Hello,

We run data centres and link the switches within a row by parallel multimode fibre. For these links we need a 100G QSFP28 SR4 optical transceiver: four lanes of 25.78 Gb/s each way at 850 nm, over 70 m of OM3 or 100 m of OM4. We expect to take 200,000 a year and can pay 45 US dollars each.

It goes into the standard cage (SFF-8661, contacts to SFF-8679). The body is 18.35 x 8.5 mm over at least 52.4 mm. The stop face lies 4.2 mm from the tip, in a recess at least 10.6 mm wide and 1.2 mm deep, and the cage's two latch flaps catch 29.6 mm before it. The card edge is 16.4 x 1.0 mm with 38 contacts at 0.8 mm, and ends 2.5 mm past the stop face. The host connector can push back with 60 N.

The cable is an MPO-12 to IEC 61754-7. Its plug has no pins, so the module needs the 0.7 mm pins at 4.6 mm. The plug's spring presses with up to 11.8 N.

Technicians swap modules from the front aisle with the switch running, by hand and without tools, after unplugging the cable. The neighbours sit 19 mm apart. The module must lock by itself, hold 125 N in the cage, and let go at a pull of 30 N or less. A 50 N tug on the cable must not damage it. Stock waits for weeks, so the port has to stay clean.

With its handle the module may be 135 mm long and 15 mm high, so that the cabinet door and the next row stay clear. It may weigh 55 g. It may draw 3 W at 3.3 V, and the only cooling is the heat sink that the cage presses on its top. Case temperature runs from -40 to 85 °C. A full row must pass the class A limits for radiated emissions.

Regards

## Design

**What the cage, the plug and the hand demand**

The cage fixes the section, the stop, the latch position and the card. The rest is a question of where forces and heat go. Besides the hand's pull there are four loads: 125 N on the latch, 60 N from the host connector on the card, 11.8 N from the plug's spring on the ferrule, and 50 N from a cable tug. None of them may pass through the lenses or the fibres. Heat can leave only through the top.

I measure x rearward from a plane 67.8 mm before the stop face, y from the middle, and z upward from the underside of the nose. The cage section then runs from z 1.4 to 9.9, and the flaps catch at x 38.2.

**Chips under the heat sink, fibre to the port**

The shortest light path would put lasers and photodiodes right behind the port. But the first 17 mm of the module stand outside the cage, where no heat sink reaches, and the plug's spring would press on the lens. So the arrays sit on the board at x 48.3, and a bought 12-fibre jumper bridges 24 mm to the port.

The jumper is bowed by 0.9 mm. A straight one would have no slack when the 17 mm of zinc between the port's flange and the board's pegs grow: 17 x 27e-6 x 65 K is 0.03 mm. The bow and the 0.9 mm step between the two ferrules bend the fibre to a radius of 31 mm.

Hermetic laser packages would not suit the price. Bare chips are glued to the board and wire-bonded, and a moulded PPSU lens block covers them. Its 45 degree face turns the light between chips and fibres. Its pegs have 0.15 mm of room all round in the board, so it can be moved to the most light before it is glued.

**Two zinc castings**

Milled aluminium shells would be lighter, but minutes of machining on each of 400,000 shells do not fit a 45 dollar module. Aluminium casting wants walls of about 1 mm, and beside the gasket groove there is room for only 0.6. Hot-chamber zinc fills that. It is heavy, but the module still comes to 44 g. Copper and nickel plating protect the shells.

The shells meet at z 4.3. Two M1.6 screws close the front, with 3.8 mm of thread in the upper shell. At the rear the wall beside the board is 2.1 mm thick, and a 1.8 mm screw hole would leave under 0.2 mm each side. There the upper shell has two hooks instead. The lower shell's toes bear on their slopes, and the front screws lever the seam shut.

**A latch that loads the castings**

A wire bail must fold within the 15 mm height, so its lever is short and has to be found among the neighbours' cables. Bodies 18.35 mm wide on a 19 mm pitch leave 0.65 mm between them, so the sides give no grip either. I choose a slider with a pull tab that reaches out in front.

The slider is one piece of 0.5 mm stainless 304: two arms joined by a bridge over the snout. The flaps drop onto sunk pads on the arms and stand before four shoulder faces in the shells, each 1.7 mm high and 0.45 mm deep. The 125 N gives 125 / (4 x 0.765) = 41 MPa on zinc, and the slider carries none of it.

A pull moves the slider 2.3 mm. Cams of 17 degrees then lift the flaps to y 9.1, past the shoulder's edge at 8.9 and onto its bevel. With 1.5 mm of stroke they would reach only 8.86 and the flaps would still catch. A tooth on each arm stops the travel both ways in a slot of the upper shell, and further pull draws the module out. Two coil springs return the slider, with 2.3 N together at rest and 7.6 N at full stroke.

The tab is TPU, moulded over the slider and keyed through four 1.2 mm holes. It is 18.7 mm wide. It is firm enough to pull on and soft enough to lift out of a cable's way.

**Holding the plug without pushing the fibre**

A PBT-GF30 receptacle holds the port ferrule. A stainless keeper, 0.3 mm thick, drops behind the ferrule through two windows. It holds the guide pins and passes the plug's thrust into the receptacle, so mating does not move the ribbon. Two hooks catch the plug, each giving way by about 0.5 mm.

The receptacle's flange has 0.25 mm of room each way in its slot. This takes up the jumper's length tolerance, and epoxy then fixes the port.

**Heat and radio leakage**

The retimer makes 1.3 W. It faces a pedestal of the upper shell through a pad squeezed from 1.0 to 0.75 mm. At 6 W/mK the pad costs 1.3 x 0.00075 / (6 x 29.75e-6) = 5.5 K. The lens block covers the driver and amplifier, so their 1 W goes down through the board to a second pad and the lower shell, and crosses the seam to the top. Plain FR4 would cost 1 x 0.001 / (0.3 x 38e-6) = 88 K there, so the board needs copper vias under the chips, which the program lacks.

Two conductive silicone beads, squeezed by a fifth, close the seam in front of the board and along its sides. The ribbon leaves through a tunnel 3.8 mm wide, whose cutoff is 300 / (2 x 3.8) = 39 GHz, above the 25.78 GHz clock.

**The board takes the connector's push**

The board is 1.0 mm thick, with eight layers. It lies between ledges and is located by two pegs of the upper shell near the port. The 60 N gives 60 / (2 x 0.75 x 0.65) = 62 MPa on the notches; the laminate bears about 240 edgewise.

**Processes at 200,000 a year**

The upper shell needs a slide on each side for the hooks, and its screw holes are drilled and tapped. The lower shell comes from two plain mould halves. The slider runs through a progressive die, which asks for one thickness and bends of one thickness inside radius. The keeper is blanked in one stroke. Receptacle, lens block and dust plug are moulded, the gaskets pressed, the springs coiled, and pads and label cut on steel-rule dies. Screws, pins, jumper and chips are bought.

**Order of assembly**

1. Solder and wash the board, glue and bond the chips, then align and glue the lens block.
2. Push the pins into the port ferrule, slide on the receptacle, drop in the keeper, and glue the jumper to the lens block.
3. Swing the slider with its tab onto the upper shell. From below add springs, pad, gaskets and the optical assembly, with epoxy at pegs and flange. A jig sets the ribbon's bow while it cures.
4. Hook in the lower shell with its pad, drive the screws, test, then fit label and dust plug.

**Check against the brief**

- Data rate and reach: to be tested.
- Price: not costed; due against the 45 dollars before release. Cast shells, a one-piece slider, bare chips and a moulded lens serve it.
- Cage and card sizes: met. The straight body is 54.5 mm long and the stop recess 17.05 x 1.5 mm. The program leaves out the 38 contacts; they must be added, staggered for swapping under power.
- MPO port and pins: met in size; mating to be tested.
- Length: met, 119.6 mm, and 121.9 with the tab pulled, of 135.
- Height: met, about 13 of 15 mm.
- Neighbours at 19 mm: met, 18.7 mm wide.
- Mass: met, 44 of 55 g.
- Power: 2.5 W estimated, of 3 W. The chips take 2.31 W; the program lacks the controller, whose share must be worked out.
- Swap by hand, self-locking: met in layout; to be tested in a cage.
- Release at 30 N or less: the springs take 7.6 N; the flaps' share is to be tested.
- Hold 125 N: met in the shells, 41 MPa, or 82 if one flap takes it all, of about 210 for cast zinc. The flaps' own hold is to be tested.
- Connector push of 60 N: met, 62 of about 240 MPa.
- Plug's spring of 11.8 N: not shown yet. The keeper's bending and the creep of epoxy and PBT behind it must be calculated.
- Cable tug of 50 N: to be tested. The hooks see 14 MPa of direct tension plus bending, and the flange relies on its epoxy bed. Without support from the plug's sleeve, bending adds 25 x 0.69 / 0.23 = 75 MPa. PBT-GF30 breaks near 130, but at about half that at 85 °C: either the sleeve is shown to help, or the hooks must be thicker.
- Clean port: the dust plug closes round the ferrule; to be tested in storage.
- Case from -40 to 85 °C: to be tested. I estimate the optical chips at 12 K above the case, given the vias, so they must be rated for 97 °C.
- Emissions: to be tested. The seam may bow open by an estimated 0.05 mm, a third of the gasket's squeeze.

Two trade-offs remain. The ribbon must stay slack at 85 °C, so at -40 °C it tightens to an estimated 27 mm radius, under the usual 30. Bend-insensitive fibre, rated to 15 mm, bears that. And nothing is hermetic: the optics rely on glue round the lens block, which a damp-heat test has to prove.

design.py (build123d, millimetres) builds the pieces and their assembly, and ends with product, the parts list, where each made piece names the folder of its shop programs. Its other words: bodies: what moves as one, the first standing still; joins: how the copies of a body hold; joints: a tree, each at 0 in the pose drawn; loose: taken away before the rest moves; stops: copies that meet at the end of a range; springs: their two ends; cables: drawn only; order: each copy with the way it comes from, and how far; show: about six seconds of the product at work; stands: false if it is held, hung or bolted down; mounted: what a wall, door or bench holds; part_of: the larger machine; yearly: how many are made in a year; spec: the ratings, loads, sizes and flows of such a product; turn: leaves its place by turning; tools: tool points with their payload.

FILE: design.py
"""100G QSFP28 SR4 optical transceiver. The optical port looks toward -x, the card edge toward +x."""
import math
from functools import cache

from build123d import *


# Shell: the section, stop face, latch shoulders and card are those of SFF-8661
HALF, BOTTOM, TOP = 18.35 / 2, 1.4, 9.9
FRONT, COLLAR, CHIN, NECK, REAR, TIP = 0.4, 4, 15.6, 17.1, 64.1, 72  # along x
NOSE_TOP, SNOUT_HALF, SNOUT_TOP = 12.8, 7.15, 10.7  # the snout is the narrow front of the nose, inside the tab's collar
SEAM, ROOF, EDGE_R = 4.3, 7.3, 0.3  # the roof overhangs the card
STOP = TIP - 4.2  # meets the cage's stop tab
SHOULDER = STOP - 29.6  # where the cage's latch flaps catch, to SFF-8661
SHOULDER_Y, SHOULDER_LEAD = 8.9, 0.7  # the shoulder's edge is bevelled, so that a flap lifted by the cam rides off it
EAR, STOP_FLOOR = 0.65, 8.4  # the ears are as thick as zinc needs to fill
KEY_X, KEY_Y, KEY_DEPTH = 51.5, -6.7, 0.6
NOTCH_X, NOTCH_Z = (67.5, 69), 8.8
HOOK_Y, HOOK_TIP, TOE_TIP, TOE_PLAY = 8.25, (61.3, 2.1), (62.7, 2.8), 0.15  # the rear joint of the shells
TOE_COAT = 0.04  # room for the plating on toe, hook and both faces of the seam
TONGUE_HALF, TONGUE_T = 6.7, 0.65
RECESSES, RECESS_DEPTH = [(19.2, 24.3, 8.6, 1.6), (26.3, 58.7, 8.55, 0.8)], 0.15  # from, to, half width, corner
LABEL, SHEET_R = (31.8, 16.5, 0.1), 0.8
SCREWS, SCREW_D, SCREW_L, HEAD_D, HEAD_SUNK = [(13.3, -6.8), (13.3, 6.8)], 1.6, 8, 3, 0.1
TAP_DRILL, DRILL_DEPTH, TAP_DEPTH = 1.25, 5, 4.45
FLOOR, CEILING, BAY_HALF, PORT_HALF, WALL = 2.2, 8.7, 7.05, 5.2, 1.2
BULKHEAD, TUNNEL_HALF = (22.5, 25), 1.9  # the ribbon's tunnel passes no wave under 39 GHz
NARROW_HALF, BAY_X = 5.75, 43.3  # the bay is narrow beside the latch, and wide from here on
GASKET_D, GASKET_GROOVE, GASKET_OFF, GASKET_R = 0.7, (0.85, 0.55), 1.05, 1  # the groove's width, depth and way from the bay
GASKET_PATH = [(sum(BULKHEAD) / 2, 3), (sum(BULKHEAD) / 2, NARROW_HALF + GASKET_OFF), (BAY_X - 2, NARROW_HALF + GASKET_OFF),
               (BAY_X - 0.7, BAY_HALF + GASKET_OFF), (HOOK_TIP[0] - 0.3, BAY_HALF + GASKET_OFF)]
DRAFT, CORE_DRAFT, PLAY = 0.6, 2, 0.08  # PLAY is a side's

# Latch
AXIS = 5.55  # height of the arms' middle and of the optical port
STRIP, BEND_R = 0.5, 0.5
STROKE = 2.3  # draws the cams under the cage's flaps
ARM_Y, ARM_H, CAM_H, SUNK, ARM_PLAY = 8.9, 5.7, 2.3, 0.7, 0.1
GROOVE_Y, POCKET_Y, RAMP_X, CAM_END = ARM_Y - STRIP / 2 - 0.15, ARM_Y - SUNK - STRIP / 2 - ARM_PLAY, 32.4, 40.7
TOOTH_X, TOOTH_H = (35, 37), 0.75  # a tooth on each arm's upper edge stops the slider both ways
ROOT_X, ROOT_Y, BRIDGE_X, BRIDGE_Z = -3, 8.45, (0.4, 2.4), 11.6  # inside the collar; the bridge only ties the arms
KEY_HOLES, KEY_HOLE_D = [(-1.3, AXIS - 1.3), (-1.3, AXIS + 1.3)], 1.2  # the tab's rails pull on the arms here
ARM_PATH = [(ROOT_X, ROOT_Y), (2.9, ROOT_Y), (4.1, ARM_Y), (RAMP_X, ARM_Y), (34, ARM_Y - SUNK),
            (SHOULDER + 0.2, ARM_Y - SUNK), (CAM_END, ARM_Y)]  # the cam rises at 17 degrees to its tip, so the flaps help it home
PAD_END = SHOULDER - 0.15
WINDOW_X, WINDOW_H, WINDOW_R = (20.2, 24.4), 2.6, 0.7  # high enough for a punch each side of the lug
LUG_X, LUG_Z, LUG_H, LUG_TIP = 21.5, 5.2, 1.4, 6.5  # bent in from the window to meet the spring
SPRING_Y, SPRING_D, SPRING_WIRE, SPRING_L = 6.95, 1.6, 0.25, 6.6

# Pull tab: a rail's outer edge as (x, y), its top and underside as (x, z)
TAB_REAR, TAB_TIP, TAB_HALF, RAIL, TAB_R = COLLAR - 0.15, -47.6, 9.35, 1.75, 0.4  # ports lie 19 apart
TAB_PLAN = [(-13, TAB_HALF), (-18, 9.2), (-24, 8.7), (-29, 9.05), (-33.5, 9.25), (-40, 8.35), (-44, 7.3)]
TAB_TOP = [(0, NOSE_TOP), (-3.5, 12), (-7, 10.6), (-10.5, 10.2), (-15, 10.7), (-23.5, 12.4), (-30, 12.9), (-39, 11.6), (-49, 8.3)]
TAB_UNDER = [(-2.5, 0), (-7.7, 1.1), (-16, 5.7), (-22, 8.7), (-30, 10.2), (-39, 9.3), (-49, 6.2)]
BAR_X, BAR_Z, WEB_X, WEB_DROP, WEB_T = -0.3, SNOUT_TOP + 0.25, -36.2, 0.65, 1.1

# Optical port: IEC 61754-7 MPO adapter round an IEC 61754-5 MT ferrule
MATE, SETTING = 10.3, 0.25  # the ferrule's face; the port has this room each way for the jumper's length, and is bedded in epoxy
CATCH, BARB_GAP, BARB_H = 8.3, 8.5, 2.4  # the hooks' catch before that face
MOUTH_W, MOUTH_H, GUIDE_W, GUIDE_H, GUIDE_END, KEYWAY = 12.7, 7.9, 9.8, 5.1, -5.2, 2.6
FUNNEL_L, FUNNEL = 1.5, (0.55, 1.05)  # the guides' lead-in: its length, and how far it opens sideways and in height
FLANGE_X, FLANGE_W, FLANGE_H, SLEEVE_H, PORT_WALL = (0.2, 1.4), 12.4, 8.9, 4.9, 0.85  # a plug has 0.5 of overtravel before the flange
FLANGE_CUT = 1.4  # the upper corners are cut off, so that the port seats only with its keyway up
SLOT_X, SLOT_HALF = (MATE + FLANGE_X[0] - SETTING, MATE + FLANGE_X[1] + SETTING), FLANGE_W / 2 + 0.2  # for the flange, in both shells
HOOK_INSIDE, HOOK_ROOT_H, HOOK_R = 4.95, 2.5, 0.4  # at the hooks' roots
HOOK_OUTSIDE, HOOK_NOSE = 5.6, 1.55  # under the plug's sleeve; the tip before the catch
MT_W, MT_H, MT_L, MT_SHORT, MT_BACK = 6.4, 2.5, 8, 4, (2, 7, 3)  # the inner ferrule is the short kind
PIN_D, PIN_PITCH, PIN_OUT, PIN_NECK, PIN_HEAD = 0.7, 4.6, 2.4, 0.4, 0.5
KEEPER_W, KEEPER_H, KEEPER_T = 6.4, 4.8, 0.3
KEEPER_PLAY, KEEPER_LEAD = 0.15, (0.25, 0.4)  # epoxy fills the play behind the keeper; the lead-in's width and depth
KEEPER_SLOT, KEEPER_SLOT_W = (MT_L - 1, MT_L + KEEPER_T + KEEPER_PLAY), KEEPER_W + 0.1  # the windows in the receptacle whose rear faces back the keeper
RIBBON_W, RIBBON_T, RIBBON_L, RIBBON_BOW, RIBBON_IN, FIBRE_PITCH = 3.1, 0.3, 24, 0.9, 3, 0.25

# Dust plug
PLUG_X, CAP, GRIP_L, GRIP_W, GRIP_H = -0.2, (2, 14.7, 9.1), 10.2, 9.9, 3.7
GRIP_RIM, GRIP_DISH, DISC_D, DOT_D, DOT_PITCH, DOTS = 1.4, 0.4, 7.5, 0.5, (1.3, 1.1), (4, 8)
STEM_L, STEM_W, STEM_H = MATE + FLANGE_X[0] - PLUG_X, 9.6, GUIDE_H + 0.25  # its end closes on the receptacle round the ferrule
STEM_BORE = (MT_W + 0.4, MT_H + 0.4)

# Board: SFF-8661 card edge
BOARD_Z, BOARD_T, CARD_HALF, CARD_EDGE = BOTTOM + 2.25, 1, 16.4 / 2, STOP + 2.5
BOARD_TOP, BOARD_X, BOARD_GAP = BOARD_Z + BOARD_T, BULKHEAD[1] + 0.3, 0.15
POST_PLAY, LIP_GAP = 0.1, 0.25  # over the board; the rear walls stand back from the posts' faces, clear of the tracks
POSTS, PEG_R, NICK_X, BEVEL = [(28, NARROW_HALF), (57.5, BAY_HALF)], 0.75, 66, 0.3
PEGS = [(POSTS[0][0], side * (NARROW_HALF - BOARD_GAP)) for side in (-1, 1)]  # near the port, so that heat changes the ribbon's span little
LENS_X, LENS, LENS_POCKET, BEAM_Z, MIRROR_X = MATE + MT_L + RIBBON_L + MT_SHORT, (6.1, 9.6, 3), 0.65, 1.8, 2
LENS_PEGS, LENS_PEG_D, FOCUS = [(0.7, -4.1), (0.7, 4.1)], 1, 0.5
LENSLET_D, LENSLET_R, RECEIVE_R, RECEIVE_Z = 0.24, 0.3, 0.2, 0.5
FIBRES = [side * (2.5 + k) * FIBRE_PITCH for side in (-1, 1) for k in range(4)]  # four receive, four transmit
ARRAY, ARRAY_AT = (0.25, 1, 0.15), (LENS_X + MIRROR_X, 4 * FIBRE_PITCH)  # lasers
DIE, DIE_AT = (2, 2.6, 0.25), (ARRAY_AT[0] + 1.25, 1.5)  # each stands 0.125 from its array
DATA_LANDS = [(DIE_AT[0] + 1.35, DIE_AT[1] + 0.65 * (lane - 1.5) + leg) for lane in range(4) for leg in (-0.15, 0.15)]
CONTROL_LANDS = [(DIE_AT[0] + 0.6 * n, DIE_AT[1] + 1.6) for n in range(3)]  # supply and two-wire bus
RETIMER, RETIMER_X = (3.5, 8.5, 0.9), 55.3
PAD, PAD_SQUEEZED, PAD_X = (4.5, 8.5, 1), 0.75, DIE_AT[0] - 0.3  # PAD_X: the pad under dies and arrays

ON_FLOOR = (Align.CENTER, Align.CENTER, Align.MIN)


def block(x0, x1, y0, y1, z0, z1):
    return Solid.make_box(x1 - x0, y1 - y0, z1 - z0, Plane((x0, y0, z0)))


def both_sides(shape):
    return [shape, shape.mirror(Plane.XZ)]


def drafted(x0, x1, half, z0, z1, r=0.4, y=0, angle=CORE_DRAFT, end_r=0):
    """A block with round corners that narrows from z0 toward z1."""
    with BuildPart() as p:
        with BuildSketch(Plane.XY.offset(z0)), Locations(((x0 + x1) / 2, y)):
            Rectangle(x1 - x0, 2 * half)
        extrude(amount=z1 - z0)
        if angle:
            draft(p.faces().filter_by(Axis.Z, reverse=True), Plane((0, 0, z0), z_dir=(0, 0, z1 - z0)), angle)
        fillet(p.edges().filter_by(Plane.XY, reverse=True), r)
        if end_r:
            fillet(p.edges().filter_by_position(Axis.Z, z1 - 0.01, z1 + 0.01), end_r)
    return p.part


def rounded(points):
    """A face through (x, y) or (x, y, corner radius)."""
    with BuildSketch() as s:
        with BuildLine():
            Polyline([p[:2] for p in points], close=True)
        make_face()
        for x, y, r in (p for p in points if len(p) == 3):
            fillet(s.vertices().sort_by_distance((x, y, 0))[0], r)
    return s.sketch


@cache
def housing():
    """The outside that both shells share, with the grooves for the slider's arms."""
    low, high = AXIS - ARM_H / 2 - ARM_PLAY, AXIS + ARM_H / 2 + ARM_PLAY
    with BuildPart() as p:
        with BuildSketch(Plane.XZ):
            add(rounded([(COLLAR, 0), (CHIN, 0, 1), (NECK, BOTTOM, 1), (REAR, BOTTOM), (REAR, ROOF, 0.3), (TIP, ROOF, 0.6),
                         (TIP, TOP), (NECK, TOP), (COLLAR, NOSE_TOP)]))
        extrude(amount=HALF, both=True)
        fillet([e for e in p.edges() if abs(e.center().Y) > HALF - 0.01 and COLLAR + 1 < e.center().X
                and not BOTTOM + 0.1 < e.center().Z < TOP - 0.1], EDGE_R)
        for z in (0, SNOUT_TOP):
            add(drafted(FRONT, COLLAR + 1, SNOUT_HALF, SEAM, z, EDGE_R, angle=DRAFT))
        for groove in (block(COLLAR, SHOULDER, GROOVE_Y, HALF, low, high),
                       block(RAMP_X - STROKE - 0.3, SHOULDER, POCKET_Y, HALF, low, high),
                       block(SHOULDER, CAM_END + 0.2, POCKET_Y, HALF, SEAM, 2 * AXIS - SEAM)):
            add(both_sides(groove), mode=Mode.SUBTRACT)
        with BuildSketch(Plane.XY.offset(low)):
            Polygon((SHOULDER, SHOULDER_Y), (SHOULDER + SHOULDER_LEAD, HALF), (SHOULDER, HALF), align=None)
            mirror(about=Plane.XZ)
        extrude(amount=high - low, dir=(0, 0, 1), mode=Mode.SUBTRACT)
    return p.part


def toe(play, coat=0):
    """The side outline of the lower shell. Plated, its toes bear on the hooks' slopes and have play only along them, so the screws lever the seam shut."""
    drop = play * (TOE_TIP[1] - HOOK_TIP[1]) / (TOE_TIP[0] - HOOK_TIP[0]) - coat
    heel, tip = HOOK_TIP[0] - play, TOE_TIP[0] - play
    return rounded([(0, -1), (heel, -1), (heel, HOOK_TIP[1] - drop, 0.4), (tip, TOE_TIP[1] - drop, 0.5), (tip, SEAM, 0.9), (0, SEAM)])


def rooms(way, z):
    """The rooms cored from the seam: port, flange slot, ferrule bay, and the board's bay out to z"""
    with BuildPart() as p:
        add(drafted(-1, MATE + 1, MOUTH_W / 2 + 0.1, SEAM, AXIS + way * MOUTH_H / 2, angle=1, end_r=0.3))
        add(drafted(*SLOT_X, SLOT_HALF, SEAM, AXIS + way * (FLANGE_H / 2 + PLAY), 0.3, angle=DRAFT))
        add(drafted(MATE, BULKHEAD[0], PORT_HALF, SEAM, AXIS + way * (SLEEVE_H / 2 + 0.15), 0.4, angle=1, end_r=0.3))
        add(drafted(BULKHEAD[1], BAY_X + 2, NARROW_HALF, SEAM, z, 0.6, end_r=0.4))
        add(drafted(BAY_X, REAR - WALL, BAY_HALF, SEAM, z, 0.6, end_r=0.4))
    return p.part


def posts(z0, z1):
    """The four ribs on a shell's walls; the board lies between those of both shells"""
    return [drafted(x - 1.5, x + 1.5, 0.8, z0, z1, y=side * (half - 0.3)) for x, half in POSTS for side in (-1, 1)]


def pedestal(x, z0, z1):
    """The seat of a thermal pad"""
    return drafted(x - PAD[0] / 2 - 0.1, x + PAD[0] / 2 + 0.1, PAD[1] / 2 + 0.1, z0, z1, 0.8)


def strip(path, width=STRIP, radius=BEND_R + STRIP / 2):
    """A band along a middle line with round bends: the section of the slider's strip, or a groove."""
    with BuildSketch() as s:
        with BuildLine():
            FilletPolyline(path, radius=radius)
        trace(line_width=width)
    return s.sketch


def tooth_slot():
    """The slot in the upper shell whose ends stop a tooth, and whose outer wall keeps the arm in"""
    return block(TOOTH_X[0] - STROKE, TOOTH_X[1], POCKET_Y, POCKET_Y + STRIP + 2 * ARM_PLAY, SEAM, AXIS + ARM_H / 2 + TOOTH_H + ARM_PLAY)


def make_upper_shell(tapped=True):
    slot_front, slot_rear, slot_top = LUG_X - STROKE - 0.4, LUG_X + STRIP + 0.3, 2 * LUG_Z - SEAM
    with BuildPart() as p:
        add(housing())
        with BuildSketch(Plane.XZ):
            add(toe(0))
        extrude(amount=HALF, both=True, mode=Mode.SUBTRACT)
        add(block(0, TIP, -HOOK_Y, HOOK_Y, 0, SEAM), mode=Mode.SUBTRACT)
        # Stop recess between two ears, key groove and notch
        add([block(STOP, TIP, EAR - HALF, HALF - EAR, STOP_FLOOR, TOP), block(KEY_X, STOP, EAR - HALF, KEY_Y, TOP - KEY_DEPTH, TOP)], mode=Mode.SUBTRACT)
        with BuildSketch(Plane.XZ.offset(HALF - EAR)), Locations((sum(NOTCH_X) / 2, TOP)):
            RectangleRounded(NOTCH_X[1] - NOTCH_X[0], 2 * (TOP - NOTCH_Z), 0.4)
        extrude(amount=EAR, mode=Mode.SUBTRACT)
        # Rooms, ways out for ribbon and card, roots of the hooks, keys for the port's flange
        add(rooms(1, CEILING), mode=Mode.SUBTRACT)
        add([drafted(BULKHEAD[0] - 1, BULKHEAD[1] + 1, TUNNEL_HALF, SEAM, AXIS + 1.1),
             block(REAR - 2, REAR, -BAY_HALF, BAY_HALF, SEAM, BOARD_TOP + POST_PLAY + LIP_GAP)], mode=Mode.SUBTRACT)
        add(both_sides(block(TOE_TIP[0], REAR, BAY_HALF, HOOK_Y, FLOOR + 0.35, SEAM)))
        with BuildSketch(Plane.YZ.offset(SLOT_X[0])), Locations([(side * SLOT_HALF, AXIS + FLANGE_H / 2 + PLAY) for side in (-1, 1)]):
            Polygon((-FLANGE_CUT, 0), (0, -FLANGE_CUT), (FLANGE_CUT, 0), align=None)
        extrude(amount=SLOT_X[1] - SLOT_X[0])
        # Posts, pointed pegs for the board's notches, pedestal over the retimer, grooves for the gaskets
        add(posts(CEILING, BOARD_TOP + POST_PLAY))
        with BuildPart() as pegs:
            with Locations([(x, y, BOARD_Z + 0.1) for x, y in PEGS]):
                Cylinder(PEG_R, BOARD_T + 0.2, align=ON_FLOOR)
            chamfer(pegs.edges().group_by(Axis.Z)[0], 0.25)
            add(both_sides(block(0, TIP, PEGS[1][1], HALF, 0, SEAM)), mode=Mode.SUBTRACT)  # they join the wall, and clear the lower shell's
        add(pedestal(RETIMER_X, CEILING, BOARD_TOP + RETIMER[2] + PAD_SQUEEZED))
        fillet(p.edges(Select.LAST).group_by(Axis.Z)[-1], 0.4)
        with BuildSketch(Plane.XY.offset(SEAM)):
            add(strip(GASKET_PATH, GASKET_GROOVE[0], GASKET_R))
            with Locations(GASKET_PATH[0], GASKET_PATH[-1]):
                Circle(GASKET_GROOVE[0] / 2)
            mirror(about=Plane.XZ)
        extrude(amount=GASKET_GROOVE[1], mode=Mode.SUBTRACT)
        # Slots for the teeth; spring pockets, in which the lugs run free
        add(both_sides(tooth_slot()), mode=Mode.SUBTRACT)
        with BuildSketch(Plane.XY.offset(SEAM)):
            inner, outer = SPRING_Y - SPRING_D / 2 - 0.1, SPRING_Y + SPRING_D / 2 + 0.1
            add(rounded([(LUG_X - SPRING_L, inner), (slot_rear, inner), (slot_rear, HALF), (slot_front, HALF), (slot_front, outer, 0.2),
                         (LUG_X - SPRING_L, outer)]))
            mirror(about=Plane.XZ)
        extrude(amount=slot_top - SEAM, mode=Mode.SUBTRACT)
        if tapped:  # M1.6
            with Locations(Plane((0, 0, SEAM), (1, 0, 0), (0, 0, -1))), Locations(SCREWS):
                CounterBoreHole(TAP_DRILL / 2, SCREW_D / 2, TAP_DEPTH, DRILL_DEPTH)
    return p.part


def make_lower_shell():
    with BuildPart() as p:
        with BuildSketch(Plane.XZ):
            add(toe(TOE_PLAY, TOE_COAT))
        extrude(amount=HALF, both=True)
        add(block(HOOK_TIP[0] - 1, REAR, PLAY - HOOK_Y, HOOK_Y - PLAY, 0, SEAM - 0.35))
        add(housing(), mode=Mode.INTERSECT)
        add(drafted(REAR - 1, CARD_EDGE, TONGUE_HALF, BOTTOM + TONGUE_T, BOTTOM, 0.7))
        # Rooms, way out for the card, room for the hooks' roots, ledges, pedestal under the optical chips
        add([rooms(-1, FLOOR), block(REAR - 2, REAR, -BAY_HALF, BAY_HALF, BOARD_Z - LIP_GAP, SEAM)], mode=Mode.SUBTRACT)
        add(both_sides(block(TOE_TIP[0] - TOE_PLAY, REAR, BAY_HALF - 0.2, HOOK_Y, FLOOR, SEAM)), mode=Mode.SUBTRACT)
        add(posts(FLOOR, BOARD_Z))
        add(pedestal(PAD_X, FLOOR, BOARD_Z - PAD_SQUEEZED))
        for x0, x1, half, r in RECESSES:
            add(drafted(x0, x1, half, BOTTOM, BOTTOM + RECESS_DEPTH, r), mode=Mode.SUBTRACT)
        with Locations(SCREWS):
            with Locations(Plane((0, 0, 0), (1, 0, 0), (0, 0, -1))):
                CounterSinkHole(SCREW_D / 2 + 0.1, HEAD_D / 2 + HEAD_SUNK, SEAM, 90)
    return p.part


def make_gasket():
    """A conductive bead for one side of the seam, drawn at its free size"""
    with BuildPart() as p:
        with BuildLine():
            path = FilletPolyline(GASKET_PATH, radius=GASKET_R)
        with BuildSketch(Plane(path @ 0, z_dir=path % 0)):
            Circle(GASKET_D / 2)
        sweep()
    return p.part


def make_screw():
    """Countersunk M1.6 with a six-lobe recess; the origin is the top of its head."""
    with BuildPart() as p:
        with BuildSketch(Plane.XZ):
            Polygon((0, 0), (HEAD_D / 2, 0), (SCREW_D / 2, (SCREW_D - HEAD_D) / 2), (SCREW_D / 2, -SCREW_L), (0, -SCREW_L), align=None)
        revolve(axis=Axis.Z)
        with BuildSketch():
            Circle(0.74)
            with PolarLocations(0.8, 6):
                Circle(0.27, mode=Mode.SUBTRACT)
        extrude(amount=-0.6, mode=Mode.SUBTRACT)
    return p.part


def arm_outline():
    """An arm seen from the side, as (x, z, corner radius), from the bridge's front round to its rear."""
    low, high, cam_low, cam_high = AXIS - ARM_H / 2, AXIS + ARM_H / 2, AXIS - CAM_H / 2, AXIS + CAM_H / 2
    return [(BRIDGE_X[0], high, 0.4), (ROOT_X, high, 0.8), (ROOT_X, low, 0.8), (PAD_END, low, 0.3), (PAD_END, cam_low, 0.2), (CAM_END, cam_low, 0.3),
            (CAM_END, cam_high, 0.3), (PAD_END, cam_high, 0.2), (PAD_END, high, 0.3), (TOOTH_X[1], high, 0.2),
            (TOOTH_X[1], high + TOOTH_H, 0.2), (TOOTH_X[0], high + TOOTH_H, 0.2), (TOOTH_X[0], high, 0.2), (BRIDGE_X[1], high, 0.3)]


def window_outline(lug_end):
    """The cut round a lug, as (x, z, corner radius)."""
    (x0, x1), outer, inner = WINDOW_X, WINDOW_H / 2, LUG_H / 2
    half = [(lug_end, inner), (x0, inner, 0.2), (x0, outer, 0.2), (x1, outer, WINDOW_R)]
    return [(x, LUG_Z + z, *r) for x, z, *r in half] + [(x, LUG_Z - z, *r) for x, z, *r in reversed(half)]

@cache
def make_slider():
    """One arm with its lug and half the bridge, mirrored."""
    knee, lug_root = BRIDGE_Z - BEND_R, LUG_X - BEND_R
    with BuildPart() as p:
        with BuildSketch():
            add(strip(ARM_PATH))
        extrude(amount=knee)
        with BuildSketch(Plane.XZ):
            add(rounded([(BRIDGE_X[0], knee), *arm_outline(), (BRIDGE_X[1], knee)]))
            add(rounded(window_outline(lug_root)), mode=Mode.SUBTRACT)
            with Locations(KEY_HOLES):
                Circle(KEY_HOLE_D / 2, mode=Mode.SUBTRACT)
        extrude(amount=-HALF, mode=Mode.INTERSECT)
        with BuildSketch(Plane.XY.offset(LUG_Z)):
            add(strip([(WINDOW_X[0], ARM_Y), (LUG_X + STRIP / 2, ARM_Y), (LUG_X + STRIP / 2, LUG_TIP)]))
        extrude(amount=LUG_H / 2, both=True)
        with BuildSketch(Plane.YZ.offset(BRIDGE_X[0])):
            add(strip([(0, BRIDGE_Z + STRIP / 2), (ROOT_Y, BRIDGE_Z + STRIP / 2), (ROOT_Y, knee - 1)]))
        extrude(amount=BRIDGE_X[1] - BRIDGE_X[0])
        mirror(about=Plane.XZ)
    return p.part


def make_spring():
    """At its fitted length"""
    with BuildPart() as p:
        Cylinder(SPRING_D / 2, SPRING_L, align=ON_FLOOR)
        Hole(SPRING_D / 2 - SPRING_WIRE)
    return p.part


def tab_plan(inset, rear, rear_r):
    """The tab's outline from above, drawn in by inset, as a body whose draft thins the rails downward."""
    tip, slope = TAB_TIP + inset, 0.3
    with BuildPart() as p:
        for z in (-1, NOSE_TOP + 1):
            lean = (NOSE_TOP - z) * math.tan(math.radians(DRAFT)) * (-1 if inset else 1)
            side = [(x, y - inset - lean) for x, y in TAB_PLAN]
            with BuildSketch(Plane.XY.offset(z)):
                with BuildLine():
                    FilletPolyline((rear, 0), (rear, side[0][1]), side[0], radius=rear_r)
                    Spline(side, tangents=[(-1, 0), (-1, -slope)])
                    FilletPolyline(side[-1], (tip, side[-1][1] + slope * (tip - side[-1][0])), (tip, 0), radius=2.2 - 0.7 * inset)
                    mirror(about=Plane.XZ)
                make_face()
        loft(ruled=True)
    return p.part


def below_tab_top(drop):
    """The side view of all that lies more than drop under the tab's top."""
    with BuildSketch() as s:
        with BuildLine():
            top = Spline([(x, z - drop) for x, z in TAB_TOP], tangents=[(-1, 0), (-1, -0.4)])
            Polyline(top @ 1, (TAB_TOP[-1][0], -20), (TAB_REAR + 5, -20), (TAB_REAR + 5, NOSE_TOP - drop), top @ 0)
        make_face()
    return s.sketch


@cache
def tab_body():
    """Collar, rails and finger web, without the room for the slider."""
    with BuildPart() as p:
        with BuildSketch(Plane.XZ):
            with BuildLine():
                top = Spline(TAB_TOP, tangents=[(-1, 0), (-1, -0.4)])
                under = Spline(TAB_UNDER, tangents=[(-1, 0), (-1, -0.38)])
                Polyline(top @ 0, (TAB_REAR - 0.08, NOSE_TOP), (TAB_REAR, AXIS), (TAB_REAR - 0.08, 0), under @ 0)
                Line(top @ 1, under @ 1)
            make_face()
        extrude(amount=TAB_HALF + 1, both=True)
        add(tab_plan(0, COLLAR + 2, 1), mode=Mode.INTERSECT)
        add(tab_plan(RAIL, BAR_X, 1.5), mode=Mode.SUBTRACT)
        flat = [f for f in p.faces() if abs(f.normal_at().Z) > 0.5]
        rim = [e for f in flat for e in f.edges() if sum(e in g.edges() for g in flat) == 1 and e.center().X < TAB_REAR - 0.2]
        fillet(rim, TAB_R)
        # Room for the snout under the collar's bar
        with BuildSketch(Plane.YZ.offset(BAR_X - 2)):
            lean = math.tan(math.radians(DRAFT))
            half = [(TAB_HALF - RAIL + (NOSE_TOP - z) * lean, z) for z in (-1, BAR_Z)]
            Polygon(*half, *[(-y, z) for y, z in reversed(half)], align=None)
        extrude(amount=COLLAR + 3, mode=Mode.SUBTRACT)
        # Finger web
        with BuildPart():
            with BuildSketch(Plane.XZ):
                add(below_tab_top(WEB_DROP))
                add(below_tab_top(WEB_DROP + WEB_T), mode=Mode.SUBTRACT)
            extrude(amount=TAB_HALF, both=True)
            add(tab_plan(RAIL / 2, 0, 1), mode=Mode.INTERSECT)
            add(drafted(WEB_X, COLLAR, TAB_HALF - RAIL + 0.2, 0, NOSE_TOP + 1, 2.6, angle=0), mode=Mode.SUBTRACT)
            add(block(WEB_X + 2.6, COLLAR, -TAB_HALF, TAB_HALF, 0, NOSE_TOP + 1), mode=Mode.SUBTRACT)
    return p.part


def make_pull_tab():
    with BuildPart() as p:
        add(tab_body())
        add(make_slider(), mode=Mode.SUBTRACT)
    return p.part


def make_receptacle():
    """MPO adapter; the origin is the middle of the ferrule's face"""
    front, back = Plane.YZ.offset(FLANGE_X[0]), Plane.YZ.offset(FLANGE_X[1])
    bore, sleeve, tip = (MT_W + 2 * PLAY, MT_H + 2 * PLAY), BARB_GAP / 2 - 0.1, -CATCH - HOOK_NOSE
    shoulder, end = MT_L - MT_BACK[0], KEEPER_SLOT[1] + 1.2
    with BuildPart() as p:
        with BuildSketch(front) as flange:
            Rectangle(FLANGE_W, FLANGE_H)
            chamfer(flange.vertices().group_by(Axis.Y)[-1], FLANGE_CUT)
            fillet(flange.vertices(), 0.3)
            Rectangle(*bore, mode=Mode.SUBTRACT)
            with GridLocations(HOOK_INSIDE + sleeve, 0, 2, 1):
                Rectangle(HOOK_INSIDE - sleeve, HOOK_ROOT_H, mode=Mode.SUBTRACT)
        extrude(amount=FLANGE_X[1] - FLANGE_X[0])
        # Sleeve for the ferrule. Its roof and floor run on, and the keeper locks the ferrule through their windows; the upper one leads it in
        with BuildSketch(back):
            RectangleRounded(2 * sleeve, SLEEVE_H, 0.5)
            Rectangle(*bore, mode=Mode.SUBTRACT)
        extrude(amount=end - FLANGE_X[1], taper=DRAFT)
        with BuildSketch(Plane.YZ.offset(shoulder)):
            Rectangle(FLANGE_W, MT_BACK[2] + PLAY)
        extrude(amount=end - shoulder, taper=-DRAFT, mode=Mode.SUBTRACT)
        add(block(*KEEPER_SLOT, -KEEPER_SLOT_W / 2, KEEPER_SLOT_W / 2, -KEEPER_H, KEEPER_H), mode=Mode.SUBTRACT)
        with BuildSketch(Plane.XZ), Locations((KEEPER_SLOT[1], SLEEVE_H / 2)):
            Polygon((0, 0), (0, -KEEPER_LEAD[1]), (KEEPER_LEAD[0], 0), align=None)
        extrude(amount=KEEPER_SLOT_W / 2, both=True, mode=Mode.SUBTRACT)
        # Guides for the plug, the upper one parted by the keyway; guides and keyway open in funnels
        with BuildSketch(front):
            RectangleRounded(GUIDE_W + 2 * PORT_WALL, MOUTH_H - 2 * PLAY, 1)
            Rectangle(GUIDE_W, GUIDE_H, mode=Mode.SUBTRACT)
            Rectangle(FLANGE_W, BARB_H + 2, mode=Mode.SUBTRACT)
            Rectangle(KEYWAY, FLANGE_H, align=(Align.CENTER, Align.MIN), mode=Mode.SUBTRACT)
        extrude(amount=GUIDE_END - FLANGE_X[0], taper=DRAFT)
        for x, (wider, higher) in ((GUIDE_END, FUNNEL), (GUIDE_END + FUNNEL_L, (0, 0))):
            with BuildSketch(Plane.YZ.offset(x)):
                RectangleRounded(GUIDE_W + 2 * wider, GUIDE_H + 2 * higher, 0.1 + higher)
        loft(mode=Mode.SUBTRACT)
        with BuildSketch():
            half = [(GUIDE_END, KEYWAY / 2 + FUNNEL[0]), (GUIDE_END + FUNNEL_L, KEYWAY / 2)]
            Polygon(*half, *[(x, -y) for x, y in reversed(half)], align=None)
        extrude(amount=FLANGE_H, dir=(0, 0, 1), mode=Mode.SUBTRACT)
        # Hooks, thick at their rounded roots. The plug's sleeve rides over the bevelled tips and locks them; drawn back, it lets the slanted catch go
        with BuildPart():
            with BuildSketch():
                Polygon((FLANGE_X[0], HOOK_INSIDE), (FLANGE_X[0], FLANGE_W / 2), (GUIDE_END - 0.3, HOOK_OUTSIDE + 0.05), (tip + 0.3, HOOK_OUTSIDE),
                        (tip, HOOK_OUTSIDE - 0.2), (tip, HOOK_OUTSIDE - 0.35), (-CATCH - 0.4, BARB_GAP / 2), (-CATCH - 0.25, BARB_GAP / 2),
                        (-CATCH + 0.35, HOOK_INSIDE - 0.1), align=None)
                mirror(about=Plane.XZ)
            extrude(amount=BARB_H, both=True)
            with BuildSketch(Plane.XZ):
                half = [(tip, BARB_H / 2 - 0.05), (FLANGE_X[0], HOOK_ROOT_H / 2, HOOK_R), (FLANGE_X[0], BARB_H), (FLANGE_X[1], BARB_H)]
                add(rounded(half + [(x, -z, *r) for x, z, *r in reversed(half)]))
            extrude(amount=FLANGE_W, both=True, mode=Mode.INTERSECT)
    return p.part


def make_ferrule(length):
    """MT ferrule; the origin is the middle of its face, to which the fibres run on undrawn"""
    nose = length - MT_BACK[0]
    with BuildPart() as p:
        add([block(0, nose, -MT_W / 2, MT_W / 2, -MT_H / 2, MT_H / 2),
             block(nose, length, -MT_BACK[1] / 2, MT_BACK[1] / 2, -MT_BACK[2] / 2, MT_BACK[2] / 2)])
        with BuildSketch(Plane.YZ):
            with GridLocations(PIN_PITCH, 0, 2, 1):
                Circle(PIN_D / 2)
        extrude(amount=length, mode=Mode.SUBTRACT)
        add(block(length - RIBBON_IN, length, -RIBBON_W / 2, RIBBON_W / 2, -RIBBON_T / 2, RIBBON_T / 2), mode=Mode.SUBTRACT)
    return p.part


def make_ribbon():
    """Twelve fibres between two fixed ferrules. Their bow is set with the port: radius 31 (27 at -40 C), with 0.04 of length to spare at 85 C"""
    rise, turns = BOARD_TOP + BEAM_Z - AXIS, [math.tau * k / 12 for k in range(13)]
    curve = [(RIBBON_L * t / math.tau, rise * (t - math.sin(t)) / math.tau + RIBBON_BOW * (1 - math.cos(t)) / 2) for t in turns]
    with BuildPart() as p:
        with BuildSketch(Plane.XZ):
            with BuildLine():
                Line((-RIBBON_IN, 0), curve[0])
                Spline(curve, tangents=[(1, 0), (1, 0)], tangent_scalars=[1, 1])
                Line(curve[-1], (RIBBON_L + RIBBON_IN, rise))
            trace(line_width=RIBBON_T)
        extrude(amount=RIBBON_W / 2, both=True)
    return p.part


def make_guide_pin():
    """Along x from the ferrule's face, necked for the keeper"""
    with BuildPart() as p:
        with BuildSketch():
            r, neck, head = PIN_D / 2, PIN_NECK / 2, MT_L + KEEPER_T + 0.05
            Polygon((-PIN_OUT, 0), (head + PIN_HEAD, 0), (head + PIN_HEAD, r), (head, r), (head, neck), (MT_L, neck), (MT_L, r),
                    (0.4 - PIN_OUT, r), (-PIN_OUT, 0.15), align=None)
        revolve(axis=Axis.X)
    return p.part


def keeper_outline():
    """A plate with three slots from below, for the ribbon and the pins' necks"""
    pin, slot, ribbon, low = PIN_PITCH / 2, PIN_NECK / 2 + 0.025, RIBBON_W / 2 + 0.15, -KEEPER_H / 2
    half = [(ribbon, 0.4, 0.2), (ribbon, -0.8, 0.15), (pin - slot, -0.8, 0.15), (pin - slot, slot, 0.2), (pin + slot, slot, 0.2),
            (pin + slot, low, 0.3), (KEEPER_W / 2, low, 0.3), (KEEPER_W / 2, -low, 0.5)]
    return half + [(-x, y, r) for x, y, r in reversed(half)]


def make_pin_keeper():
    """It holds the pins, and passes the plug's thrust from the ferrule to the receptacle"""
    with BuildPart() as p:
        with BuildSketch():
            add(rounded(keeper_outline()))
        extrude(amount=KEEPER_T)
    return p.part


def make_lens_block():
    """The origin is on the board, under the face for the inner ferrule"""
    length, width, height = LENS
    with BuildPart() as p:
        add(drafted(0, length, width / 2, 0, height, 0.5, angle=0))
        add(drafted(1.2, length - 1, width / 2 - 1.1, 0, LENS_POCKET), mode=Mode.SUBTRACT)
        # The groove's 45 degree face is the mirror
        with BuildSketch(Plane.XZ):
            Polygon((MIRROR_X + BEAM_Z - height, height), (MIRROR_X + 0.3, BEAM_Z - 0.3), (MIRROR_X + 1, BEAM_Z - 0.3), (MIRROR_X + 1.2, height), align=None)
        extrude(amount=1.8, both=True, mode=Mode.SUBTRACT)
        with BuildSketch(Plane.YZ), Locations((0, BEAM_Z)):
            Rectangle(3.4, 0.8)
        extrude(amount=FOCUS, mode=Mode.SUBTRACT)
        add(block(MIRROR_X - 0.3, MIRROR_X + 0.3, FIBRES[3] - 0.3, FIBRES[0] + 0.3, RECEIVE_Z, LENS_POCKET))
        sunk, receive_sunk = (math.sqrt(r ** 2 - LENSLET_D ** 2 / 4) for r in (LENSLET_R, RECEIVE_R))
        with Locations([(MIRROR_X, y, RECEIVE_Z + receive_sunk) for y in FIBRES[:4]]):
            Sphere(RECEIVE_R, rotation=(90, 0, 90))
        with Locations([(MIRROR_X, y, LENS_POCKET + sunk) for y in FIBRES[4:]] + [(FOCUS + sunk, y, BEAM_Z) for y in FIBRES]):
            Sphere(LENSLET_R, rotation=(90, 0, 90))
        # Pointed posts for the inner ferrule, which is glued at its sides; two moats keep the glue from the lenses
        with BuildSketch(Plane.YZ), Locations([(side * PIN_PITCH / 2, BEAM_Z) for side in (-1, 1)]):
            Circle(PIN_D / 2 - 0.005)
        extrude(amount=-1.4)
        chamfer(p.edges().group_by(Axis.X)[0], 0.25, 0.12)
        add(both_sides(block(0, 0.15, MT_W / 2 - 0.45, MT_W / 2 - 0.15, 0, height)), mode=Mode.SUBTRACT)
        # The pegs have room in the board: the block is set to the most light, then glued
        with BuildSketch(), Locations(LENS_PEGS):
            Circle(LENS_PEG_D / 2 - 0.15)
        extrude(amount=-0.8)
    return p.part


def make_dust_plug():
    """The origin is on the port's axis, at the back of the cap."""
    root, end, neck = -CAP[0], -CAP[0] - GRIP_L, MATE - CATCH - PLUG_X
    middle, chord = (root - 0.8 + end + GRIP_RIM) / 2, GRIP_L - GRIP_RIM - 0.8
    dish_r = chord ** 2 / (8 * GRIP_DISH) + GRIP_DISH / 2
    dish_z = GRIP_H / 2 - GRIP_DISH + dish_r
    with BuildPart() as p:
        with BuildSketch(Plane.YZ.offset(root + 0.2)):
            RectangleRounded(GRIP_W, GRIP_H, 0.3)
        extrude(amount=-GRIP_L - 0.2)
        chamfer(p.edges().group_by(Axis.X)[0], 0.2)
        # The grip is dished on both faces, with dots above and a round field below
        with Locations((middle, 0, dish_z), (middle, 0, -dish_z)):
            Cylinder(dish_r, GRIP_W + 1, rotation=(90, 0, 0), mode=Mode.SUBTRACT)
        dots = [at.position + (middle - 0.5, 0) for at in GridLocations(*DOT_PITCH, *DOTS).local_locations]
        with Locations([(d.X, d.Y, dish_z - math.sqrt(dish_r ** 2 - (d.X - middle) ** 2) - 0.08) for d in dots]):
            Sphere(DOT_D / 2)
        with Locations((middle, 0, -GRIP_H / 2 + GRIP_DISH + 0.1)):
            Cylinder(DISC_D / 2, 1, align=(Align.CENTER, Align.CENTER, Align.MAX), mode=Mode.SUBTRACT)
        # The cap, and the grip's blend into it
        with BuildPart() as cap:
            for way in (-1, 1):
                add(drafted(root, 0, CAP[1] / 2, 0, way * CAP[2] / 2, 0.5, angle=1))
            fillet(cap.edges().group_by(Axis.Z)[0] + cap.edges().group_by(Axis.Z)[-1], 0.3)
        with BuildPart():
            for x, grow in ((root - 0.8, -0.02), (root - 0.25, 0.2), (root + 0.1, 0.8)):
                with BuildSketch(Plane.YZ.offset(x)):
                    RectangleRounded(GRIP_W + 2 * grow, GRIP_H + 2 * grow, 0.3 + grow)
            loft()
        # The stem is tight between the guides, necked for the hooks and hollow for the pins
        with BuildSketch():
            y, waist = STEM_W / 2, BARB_GAP / 2 - PLAY
            half = [(-0.5, y), (0.9, y), (1.5, waist), (neck - 0.2, waist), (neck + 0.45, y), (STEM_L - 1.2, y), (STEM_L, y - 0.7)]
            Polygon(*half, *[(x, -y) for x, y in reversed(half)], align=None)
        extrude(amount=STEM_H / 2, both=True)
        chamfer(p.edges().group_by(Axis.X)[-1].filter_by(Axis.Y), 0.3)
        with BuildSketch(Plane.YZ.offset(STEM_L)):
            RectangleRounded(*STEM_BORE, 0.5)
        extrude(amount=-STEM_L, taper=1, mode=Mode.SUBTRACT)
    return p.part


def make_board():
    """The bare board; x and y are the module's. It widens with the bay and again to the card, whose edge is bevelled."""
    narrow, wide = NARROW_HALF - BOARD_GAP, BAY_HALF - BOARD_GAP
    half = [(BOARD_X, narrow, 0.5), (BAY_X + 0.3, narrow, 0.5), (BAY_X + 0.3, wide, 0.5), (REAR + 0.3, wide, 0.5),
            (REAR + 0.3, CARD_HALF, 0.3), (CARD_EDGE, CARD_HALF, 0.4)]
    with BuildPart() as p:
        with BuildSketch():
            add(rounded(half + [(x, -y, r) for x, y, r in reversed(half)]))
            with Locations(PEGS):
                Circle(PEG_R + PLAY, mode=Mode.SUBTRACT)
            with Locations([(NICK_X, side * (CARD_HALF + 0.35)) for side in (-1, 1)]):
                Circle(0.55, mode=Mode.SUBTRACT)
            with Locations([(LENS_X + x, y) for x, y in LENS_PEGS]):
                Circle(LENS_PEG_D / 2, mode=Mode.SUBTRACT)
        extrude(amount=BOARD_T)
        with BuildSketch(Plane.XZ), Locations((CARD_EDGE, 0), (CARD_EDGE, BOARD_T)):
            RegularPolygon(BEVEL, 4)
        extrude(amount=CARD_HALF, both=True, mode=Mode.SUBTRACT)
    return p.part


def make_chip(size):
    """A bought die or package"""
    with BuildPart() as p:
        Box(*size, align=ON_FLOOR)
    return p.part


def make_thermal_pad():
    """Drawn at its free thickness"""
    with BuildPart() as p:
        with BuildSketch():
            RectangleRounded(*PAD[:2], SHEET_R)
        extrude(amount=PAD[2])
    return p.part


def make_label():
    with BuildPart() as p:
        with BuildSketch():
            RectangleRounded(*LABEL[:2], SHEET_R)
        extrude(amount=LABEL[2])
    return p.part

if __name__ == "__main__":
    screw, spring, pin, pad, gasket = make_screw(), make_spring(), make_guide_pin(), make_thermal_pad(), make_gasket()
    die, array = make_chip(DIE), make_chip(ARRAY)
    assembly = Compound(children=[
        Location((0, 0, 0)) * make_upper_shell(),  # Upper shell-1
        Location((0, 0, 0)) * make_lower_shell(),  # Lower shell-1
        *[Location((x, y, HEAD_SUNK), (180, 0, 0)) * screw for x, y in SCREWS],  # Screw
        *[Location((0, 0, SEAM + GASKET_GROOVE[1] - GASKET_D / 2), (turn, 0, 0)) * gasket for turn in (180, 0)],  # Seam gasket
        Location((0, 0, 0)) * make_slider(),  # Latch slider-1
        Location((0, 0, 0)) * make_pull_tab(),  # Pull tab-1
        *[Location((LUG_X - SPRING_L, y, LUG_Z), (0, 90, 0)) * spring for y in (-SPRING_Y, SPRING_Y)],  # Return spring
        Location((MATE, 0, AXIS)) * make_receptacle(),  # MPO receptacle-1
        Location((MATE, 0, AXIS)) * make_ferrule(MT_L),  # Ferrule-1
        Location((LENS_X, 0, BOARD_TOP + BEAM_Z), (0, 0, 180)) * make_ferrule(MT_SHORT),  # Inner ferrule-1
        Location((MATE + MT_L, 0, AXIS)) * make_ribbon(),  # Fibre ribbon-1
        *[Location((MATE, side * PIN_PITCH / 2, AXIS)) * pin for side in (-1, 1)],  # Guide pin
        Location(Plane((MATE + MT_L, 0, AXIS), (0, 1, 0), (1, 0, 0))) * make_pin_keeper(),  # Pin keeper-1
        Location((0, 0, BOARD_Z)) * make_board(),  # Circuit board-1
        Location((LENS_X, 0, BOARD_TOP)) * make_lens_block(),  # Lens block-1
        Location((DIE_AT[0], DIE_AT[1], BOARD_TOP)) * die,  # Laser driver-1
        Location((DIE_AT[0], -DIE_AT[1], BOARD_TOP)) * die,  # Amplifier-1
        Location((ARRAY_AT[0], ARRAY_AT[1], BOARD_TOP)) * array,  # Laser array-1
        Location((ARRAY_AT[0], -ARRAY_AT[1], BOARD_TOP)) * array,
        Location((RETIMER_X, 0, BOARD_TOP)) * make_chip(RETIMER),  # Retimer-1
        Location((RETIMER_X, 0, BOARD_TOP + RETIMER[2])) * pad,  # Thermal pad-1
        Location((PAD_X, 0, BOARD_Z - PAD[2])) * pad,  # Thermal pad-2
        Location((sum(RECESSES[1][:2]) / 2, 0, BOTTOM + RECESS_DEPTH - LABEL[2])) * make_label(),  # Label-1
        Location((PLUG_X, 0, AXIS)) * make_dust_plug(),  # Dust plug-1
    ])

UP, DOWN, AHEAD, BEHIND = [0, 0, 1], [0, 0, -1], [-1, 0, 0], [1, 0, 0]
CHIPS, ARRAYS = ["Laser driver-1", "Amplifier-1"], ["Laser array-1", "Photodiode array-1"]
DIE_FRONT, DIE_REAR, DIE_SIDE = DIE_AT[0] - DIE[0] / 2 + 0.07, DIE_AT[0] + DIE[0] / 2 - 0.07, DIE_AT[1] + DIE[1] / 2 - 0.07  # a chip's rows of pads
BONDS = [*[[(ARRAY_AT[0] + 0.07, y + leg, ARRAY[2]), (DIE_FRONT, y + leg, DIE[2])] for y in FIBRES[4:] for leg in (-0.06, 0.06)],
         *[[(min(x, DIE_REAR), min(y, DIE_SIDE), DIE[2]), (x, y, 0)] for x, y in DATA_LANDS + CONTROL_LANDS],
         *[[(DIE_FRONT, DIE_AT[1] + y, DIE[2]), (ARRAY_AT[0], DIE_AT[1] + y, 0)] for y in (0.5, 1)]]
JUMPER = "MT to short MT jumper, 12 bend-insensitive OM3 fibres, polished"
product = {
    "name": "100G QSFP28 SR4 optical transceiver",
    "yearly": 200000,
    "pieces": {
        "Upper shell": {"folder": "upper_shell", "material": "zinc", "finish": "bright nickel"},
        "Lower shell": {"folder": "lower_shell", "material": "zinc", "finish": "bright nickel"},
        "Latch slider": {"folder": "latch_slider", "material": "stainless steel 304", "finish": "stainless steel"},
        "Pull tab": {"folder": "pull_tab", "material": "TPU", "finish": "#e6c592 plastic"},  # Shore 60 D: it lifts out of a cable's way
        "Return spring": {"folder": "return_spring", "material": "stainless steel 304"},
        "MPO receptacle": {"folder": "mpo_receptacle", "material": "PBT-GF30 V0", "finish": "black plastic"},
        "Pin keeper": {"folder": "pin_keeper", "material": "stainless steel 304"},
        "Lens block": {"folder": "lens_block", "material": "PPSU", "finish": "clear"},
        "Circuit board": {"folder": "circuit_board", "material": "FR4"},
        "Thermal pad": {"folder": "thermal_pad", "material": "silicone", "finish": "#9db4c8 rubber"},  # soft ceramic-filled gap filler, 6 W/mK
        "Seam gasket": {"folder": "seam_gasket", "material": "silicone", "finish": "dark grey rubber"},  # conductive, filled with nickel-graphite
        "Label": {"folder": "label", "material": "PET", "finish": "white plastic"},
        "Dust plug": {"folder": "dust_plug", "material": "TPE", "finish": "black rubber"},
        "Screw": {"bought": "countersunk six-lobe screw M1.6x8, A2, with locking patch", "material": "stainless steel 304", "finish": "stainless steel", "grams": 0.13,
                  "threads": [{"male": True, "d": SCREW_D, "pitch": 0.35, "from": [0, 0, -1], "to": [0, 0, -SCREW_L]}]},
        "Ferrule": {"bought": JUMPER, "material": "PPS-GF40", "finish": "dark grey plastic", "grams": 0.25},
        "Inner ferrule": {"bought": JUMPER, "material": "PPS-GF40", "finish": "dark grey plastic", "grams": 0.13},
        "Fibre ribbon": {"bought": JUMPER, "material": "glass", "finish": "#46c8c8 plastic", "grams": 0.03},
        "Guide pin": {"bought": "MT guide pin 0.7", "material": "stainless steel 303", "finish": "stainless steel", "grams": 0.03},
        "Laser driver": {"bought": "VCSEL driver chip 4 x 25 Gb/s, 3.3 V 0.5 W", "finish": "dark grey plastic", "grams": 0.003},
        "Amplifier": {"bought": "transimpedance amplifier chip 4 x 25 Gb/s, 3.3 V 0.45 W", "finish": "dark grey plastic", "grams": 0.003},
        "Laser array": {"bought": "VCSEL array chip 4 x 25 Gb/s, 850 nm, 0.06 W", "finish": "gold", "grams": 0.0002},
        "Photodiode array": {"bought": "PIN photodiode array chip 4 x 25 Gb/s, 850 nm", "finish": "gold", "grams": 0.0002},
        "Retimer": {"bought": "clock and data recovery chip 8 x 25 Gb/s, BGA-96, 3.3 V 1.3 W", "finish": "black plastic", "grams": 0.08},
    },
    "bodies": {"module": ["Upper shell-1"], "latch": ["Latch slider-1", "Pull tab-1"], "plug": ["Dust plug-1"]},
    "joins": [["Pull tab-1", "Latch slider-1", "overmould"], ["Label-1", "Lower shell-1", "glue"],
              ["Thermal pad-1", "Upper shell-1", "glue"], ["Thermal pad-2", "Lower shell-1", "glue"],
              ["Lens block-1", "Circuit board-1", "glue"], ["Inner ferrule-1", "Lens block-1", "glue"],
              ["Ferrule-1", "MPO receptacle-1", "glue"], ["Pin keeper-1", "MPO receptacle-1", "glue"],
              ["MPO receptacle-1", "Upper shell-1", "glue"], ["Circuit board-1", "Upper shell-1", "glue"],  # epoxy fills the play at flange and pegs
              ["Retimer-1", "Circuit board-1", "solder"], *[[chip, "Circuit board-1", "glue"] for chip in CHIPS + ARRAYS]],
    "cables": [{"d": 0.025, "finish": "gold", "through": [["module", [x, side * y, BOARD_TOP + z], way] for (x, y, z), way in zip(bond, (UP, DOWN))]}
               for bond in BONDS for side in (-1, 1)],
    "joints": [{"name": "release", "type": "slide", "on": "module", "moves": "latch", "at": [LUG_X, 0, AXIS], "axis": AHEAD, "range": [0, STROKE]},
               {"name": "uncap", "type": "slide", "on": "module", "moves": "plug", "at": [0, 0, AXIS], "axis": AHEAD, "range": [0, 11], "loose": True}],
    "stops": [{"joint": "release", "at": at, "between": ["Latch slider-1", "Upper shell-1"]} for at in (0, STROKE)],
    "springs": [{"copy": f"Return spring-{n}", "from": ["module", [LUG_X - SPRING_L, y, LUG_Z]], "to": ["latch", [LUG_X, y, LUG_Z]]}
                for n, y in ((1, -SPRING_Y), (2, SPRING_Y))],
    "order": [
        {"group": "engine", "steps": [
            {"put": ["Circuit board-1"]},
            {"put": ["Retimer-1"], "from": UP, "travel": 5},  # reflowed with the board's other parts, and washed
            {"put": CHIPS, "from": UP, "travel": 5},  # then the die bonder, with silver epoxy
            {"put": ARRAYS, "from": UP, "travel": 5},  # within 5 um of each other; then all four are wire-bonded
            {"put": ["Lens block-1"], "from": UP, "travel": 5},
            {"group": "jumper", "steps": [
                {"put": ["Ferrule-1", "Fibre ribbon-1", "Inner ferrule-1"]},
                {"put": ["Guide pin-1", "Guide pin-2"], "from": BEHIND, "travel": 12},
                {"put": ["MPO receptacle-1"], "from": AHEAD, "travel": 13},
                {"put": ["Pin keeper-1"], "from": UP, "travel": 6}]},
            {"put": ["@jumper"], "path": [[-2, 0, 0], [0, 0, 8]]}]},
        {"group": "cover", "steps": [{"put": ["Lower shell-1"]}, {"put": ["Thermal pad-2"], "from": UP, "travel": 5}]},
        {"group": "latch", "steps": [{"put": ["Latch slider-1"]}, {"put": ["Pull tab-1"], "from": AHEAD, "travel": 10}]},  # moulded in place
        {"put": ["Upper shell-1"]},
        {"put": ["@latch"], "turn": {"at": [TAB_REAR, 0, NOSE_TOP], "axis": [0, 1, 0], "angle": 10}, "from": AHEAD, "travel": 45},
        {"put": ["Return spring-1", "Return spring-2"], "from": DOWN, "travel": 8},
        {"put": ["Thermal pad-1", "Seam gasket-1", "Seam gasket-2"], "from": DOWN, "travel": 8},
        {"put": ["@engine"], "from": DOWN, "travel": 15},  # a jig sets the port to the ribbon's bow while the epoxy cures
        {"put": ["@cover"], "turn": {"at": [HOOK_TIP[0], 0, HOOK_TIP[1]], "axis": [0, -1, 0], "angle": 4.5}, "path": [[-1.6, 0, -0.5], [0, 0, -10]]},
        {"put": ["Screw-1", "Screw-2"], "from": DOWN, "travel": 10},
        {"put": ["Label-1"], "from": DOWN, "travel": 5},
        {"put": ["Dust plug-1"], "path": [[-11, 0, 0], [0, 0, -15]]}],
    "show": [{"move": {"uncap": 11}, "seconds": 1.2}, {"move": {"release": STROKE}, "seconds": 1}, {"move": {"release": 0}, "seconds": 0.6},
             {"move": {"release": STROKE}, "seconds": 1}, {"move": {"release": 0}, "seconds": 0.6}, {"move": {"uncap": 0}, "seconds": 1.2}],
    "stands": False, "mounted": ["Upper shell-1"], "part_of": "network switch",
    "spec": {"size": [TIP - TAB_TIP, 2 * TAB_HALF, max(z for _, z in TAB_TOP)], "grams": 44, "volts": 3.3, "watts": 2.5,
             "mates": [["Upper shell-1", "QSFP module"], ["MPO receptacle-1", "MPO adapter"], ["Ferrule-1", "MT ferrule"]],
             "swap": {"pull": AHEAD, "grip": "Pull tab-1", "release": "release", "tools": False},
             "loads": [{"joint": "release", "newtons": 30}, {"on": "Circuit board-1", "newtons": 60, "way": AHEAD},
                       {"on": "Ferrule-1", "newtons": 11.8, "way": BEHIND}, {"on": "MPO receptacle-1", "newtons": 50, "way": AHEAD}]},
}
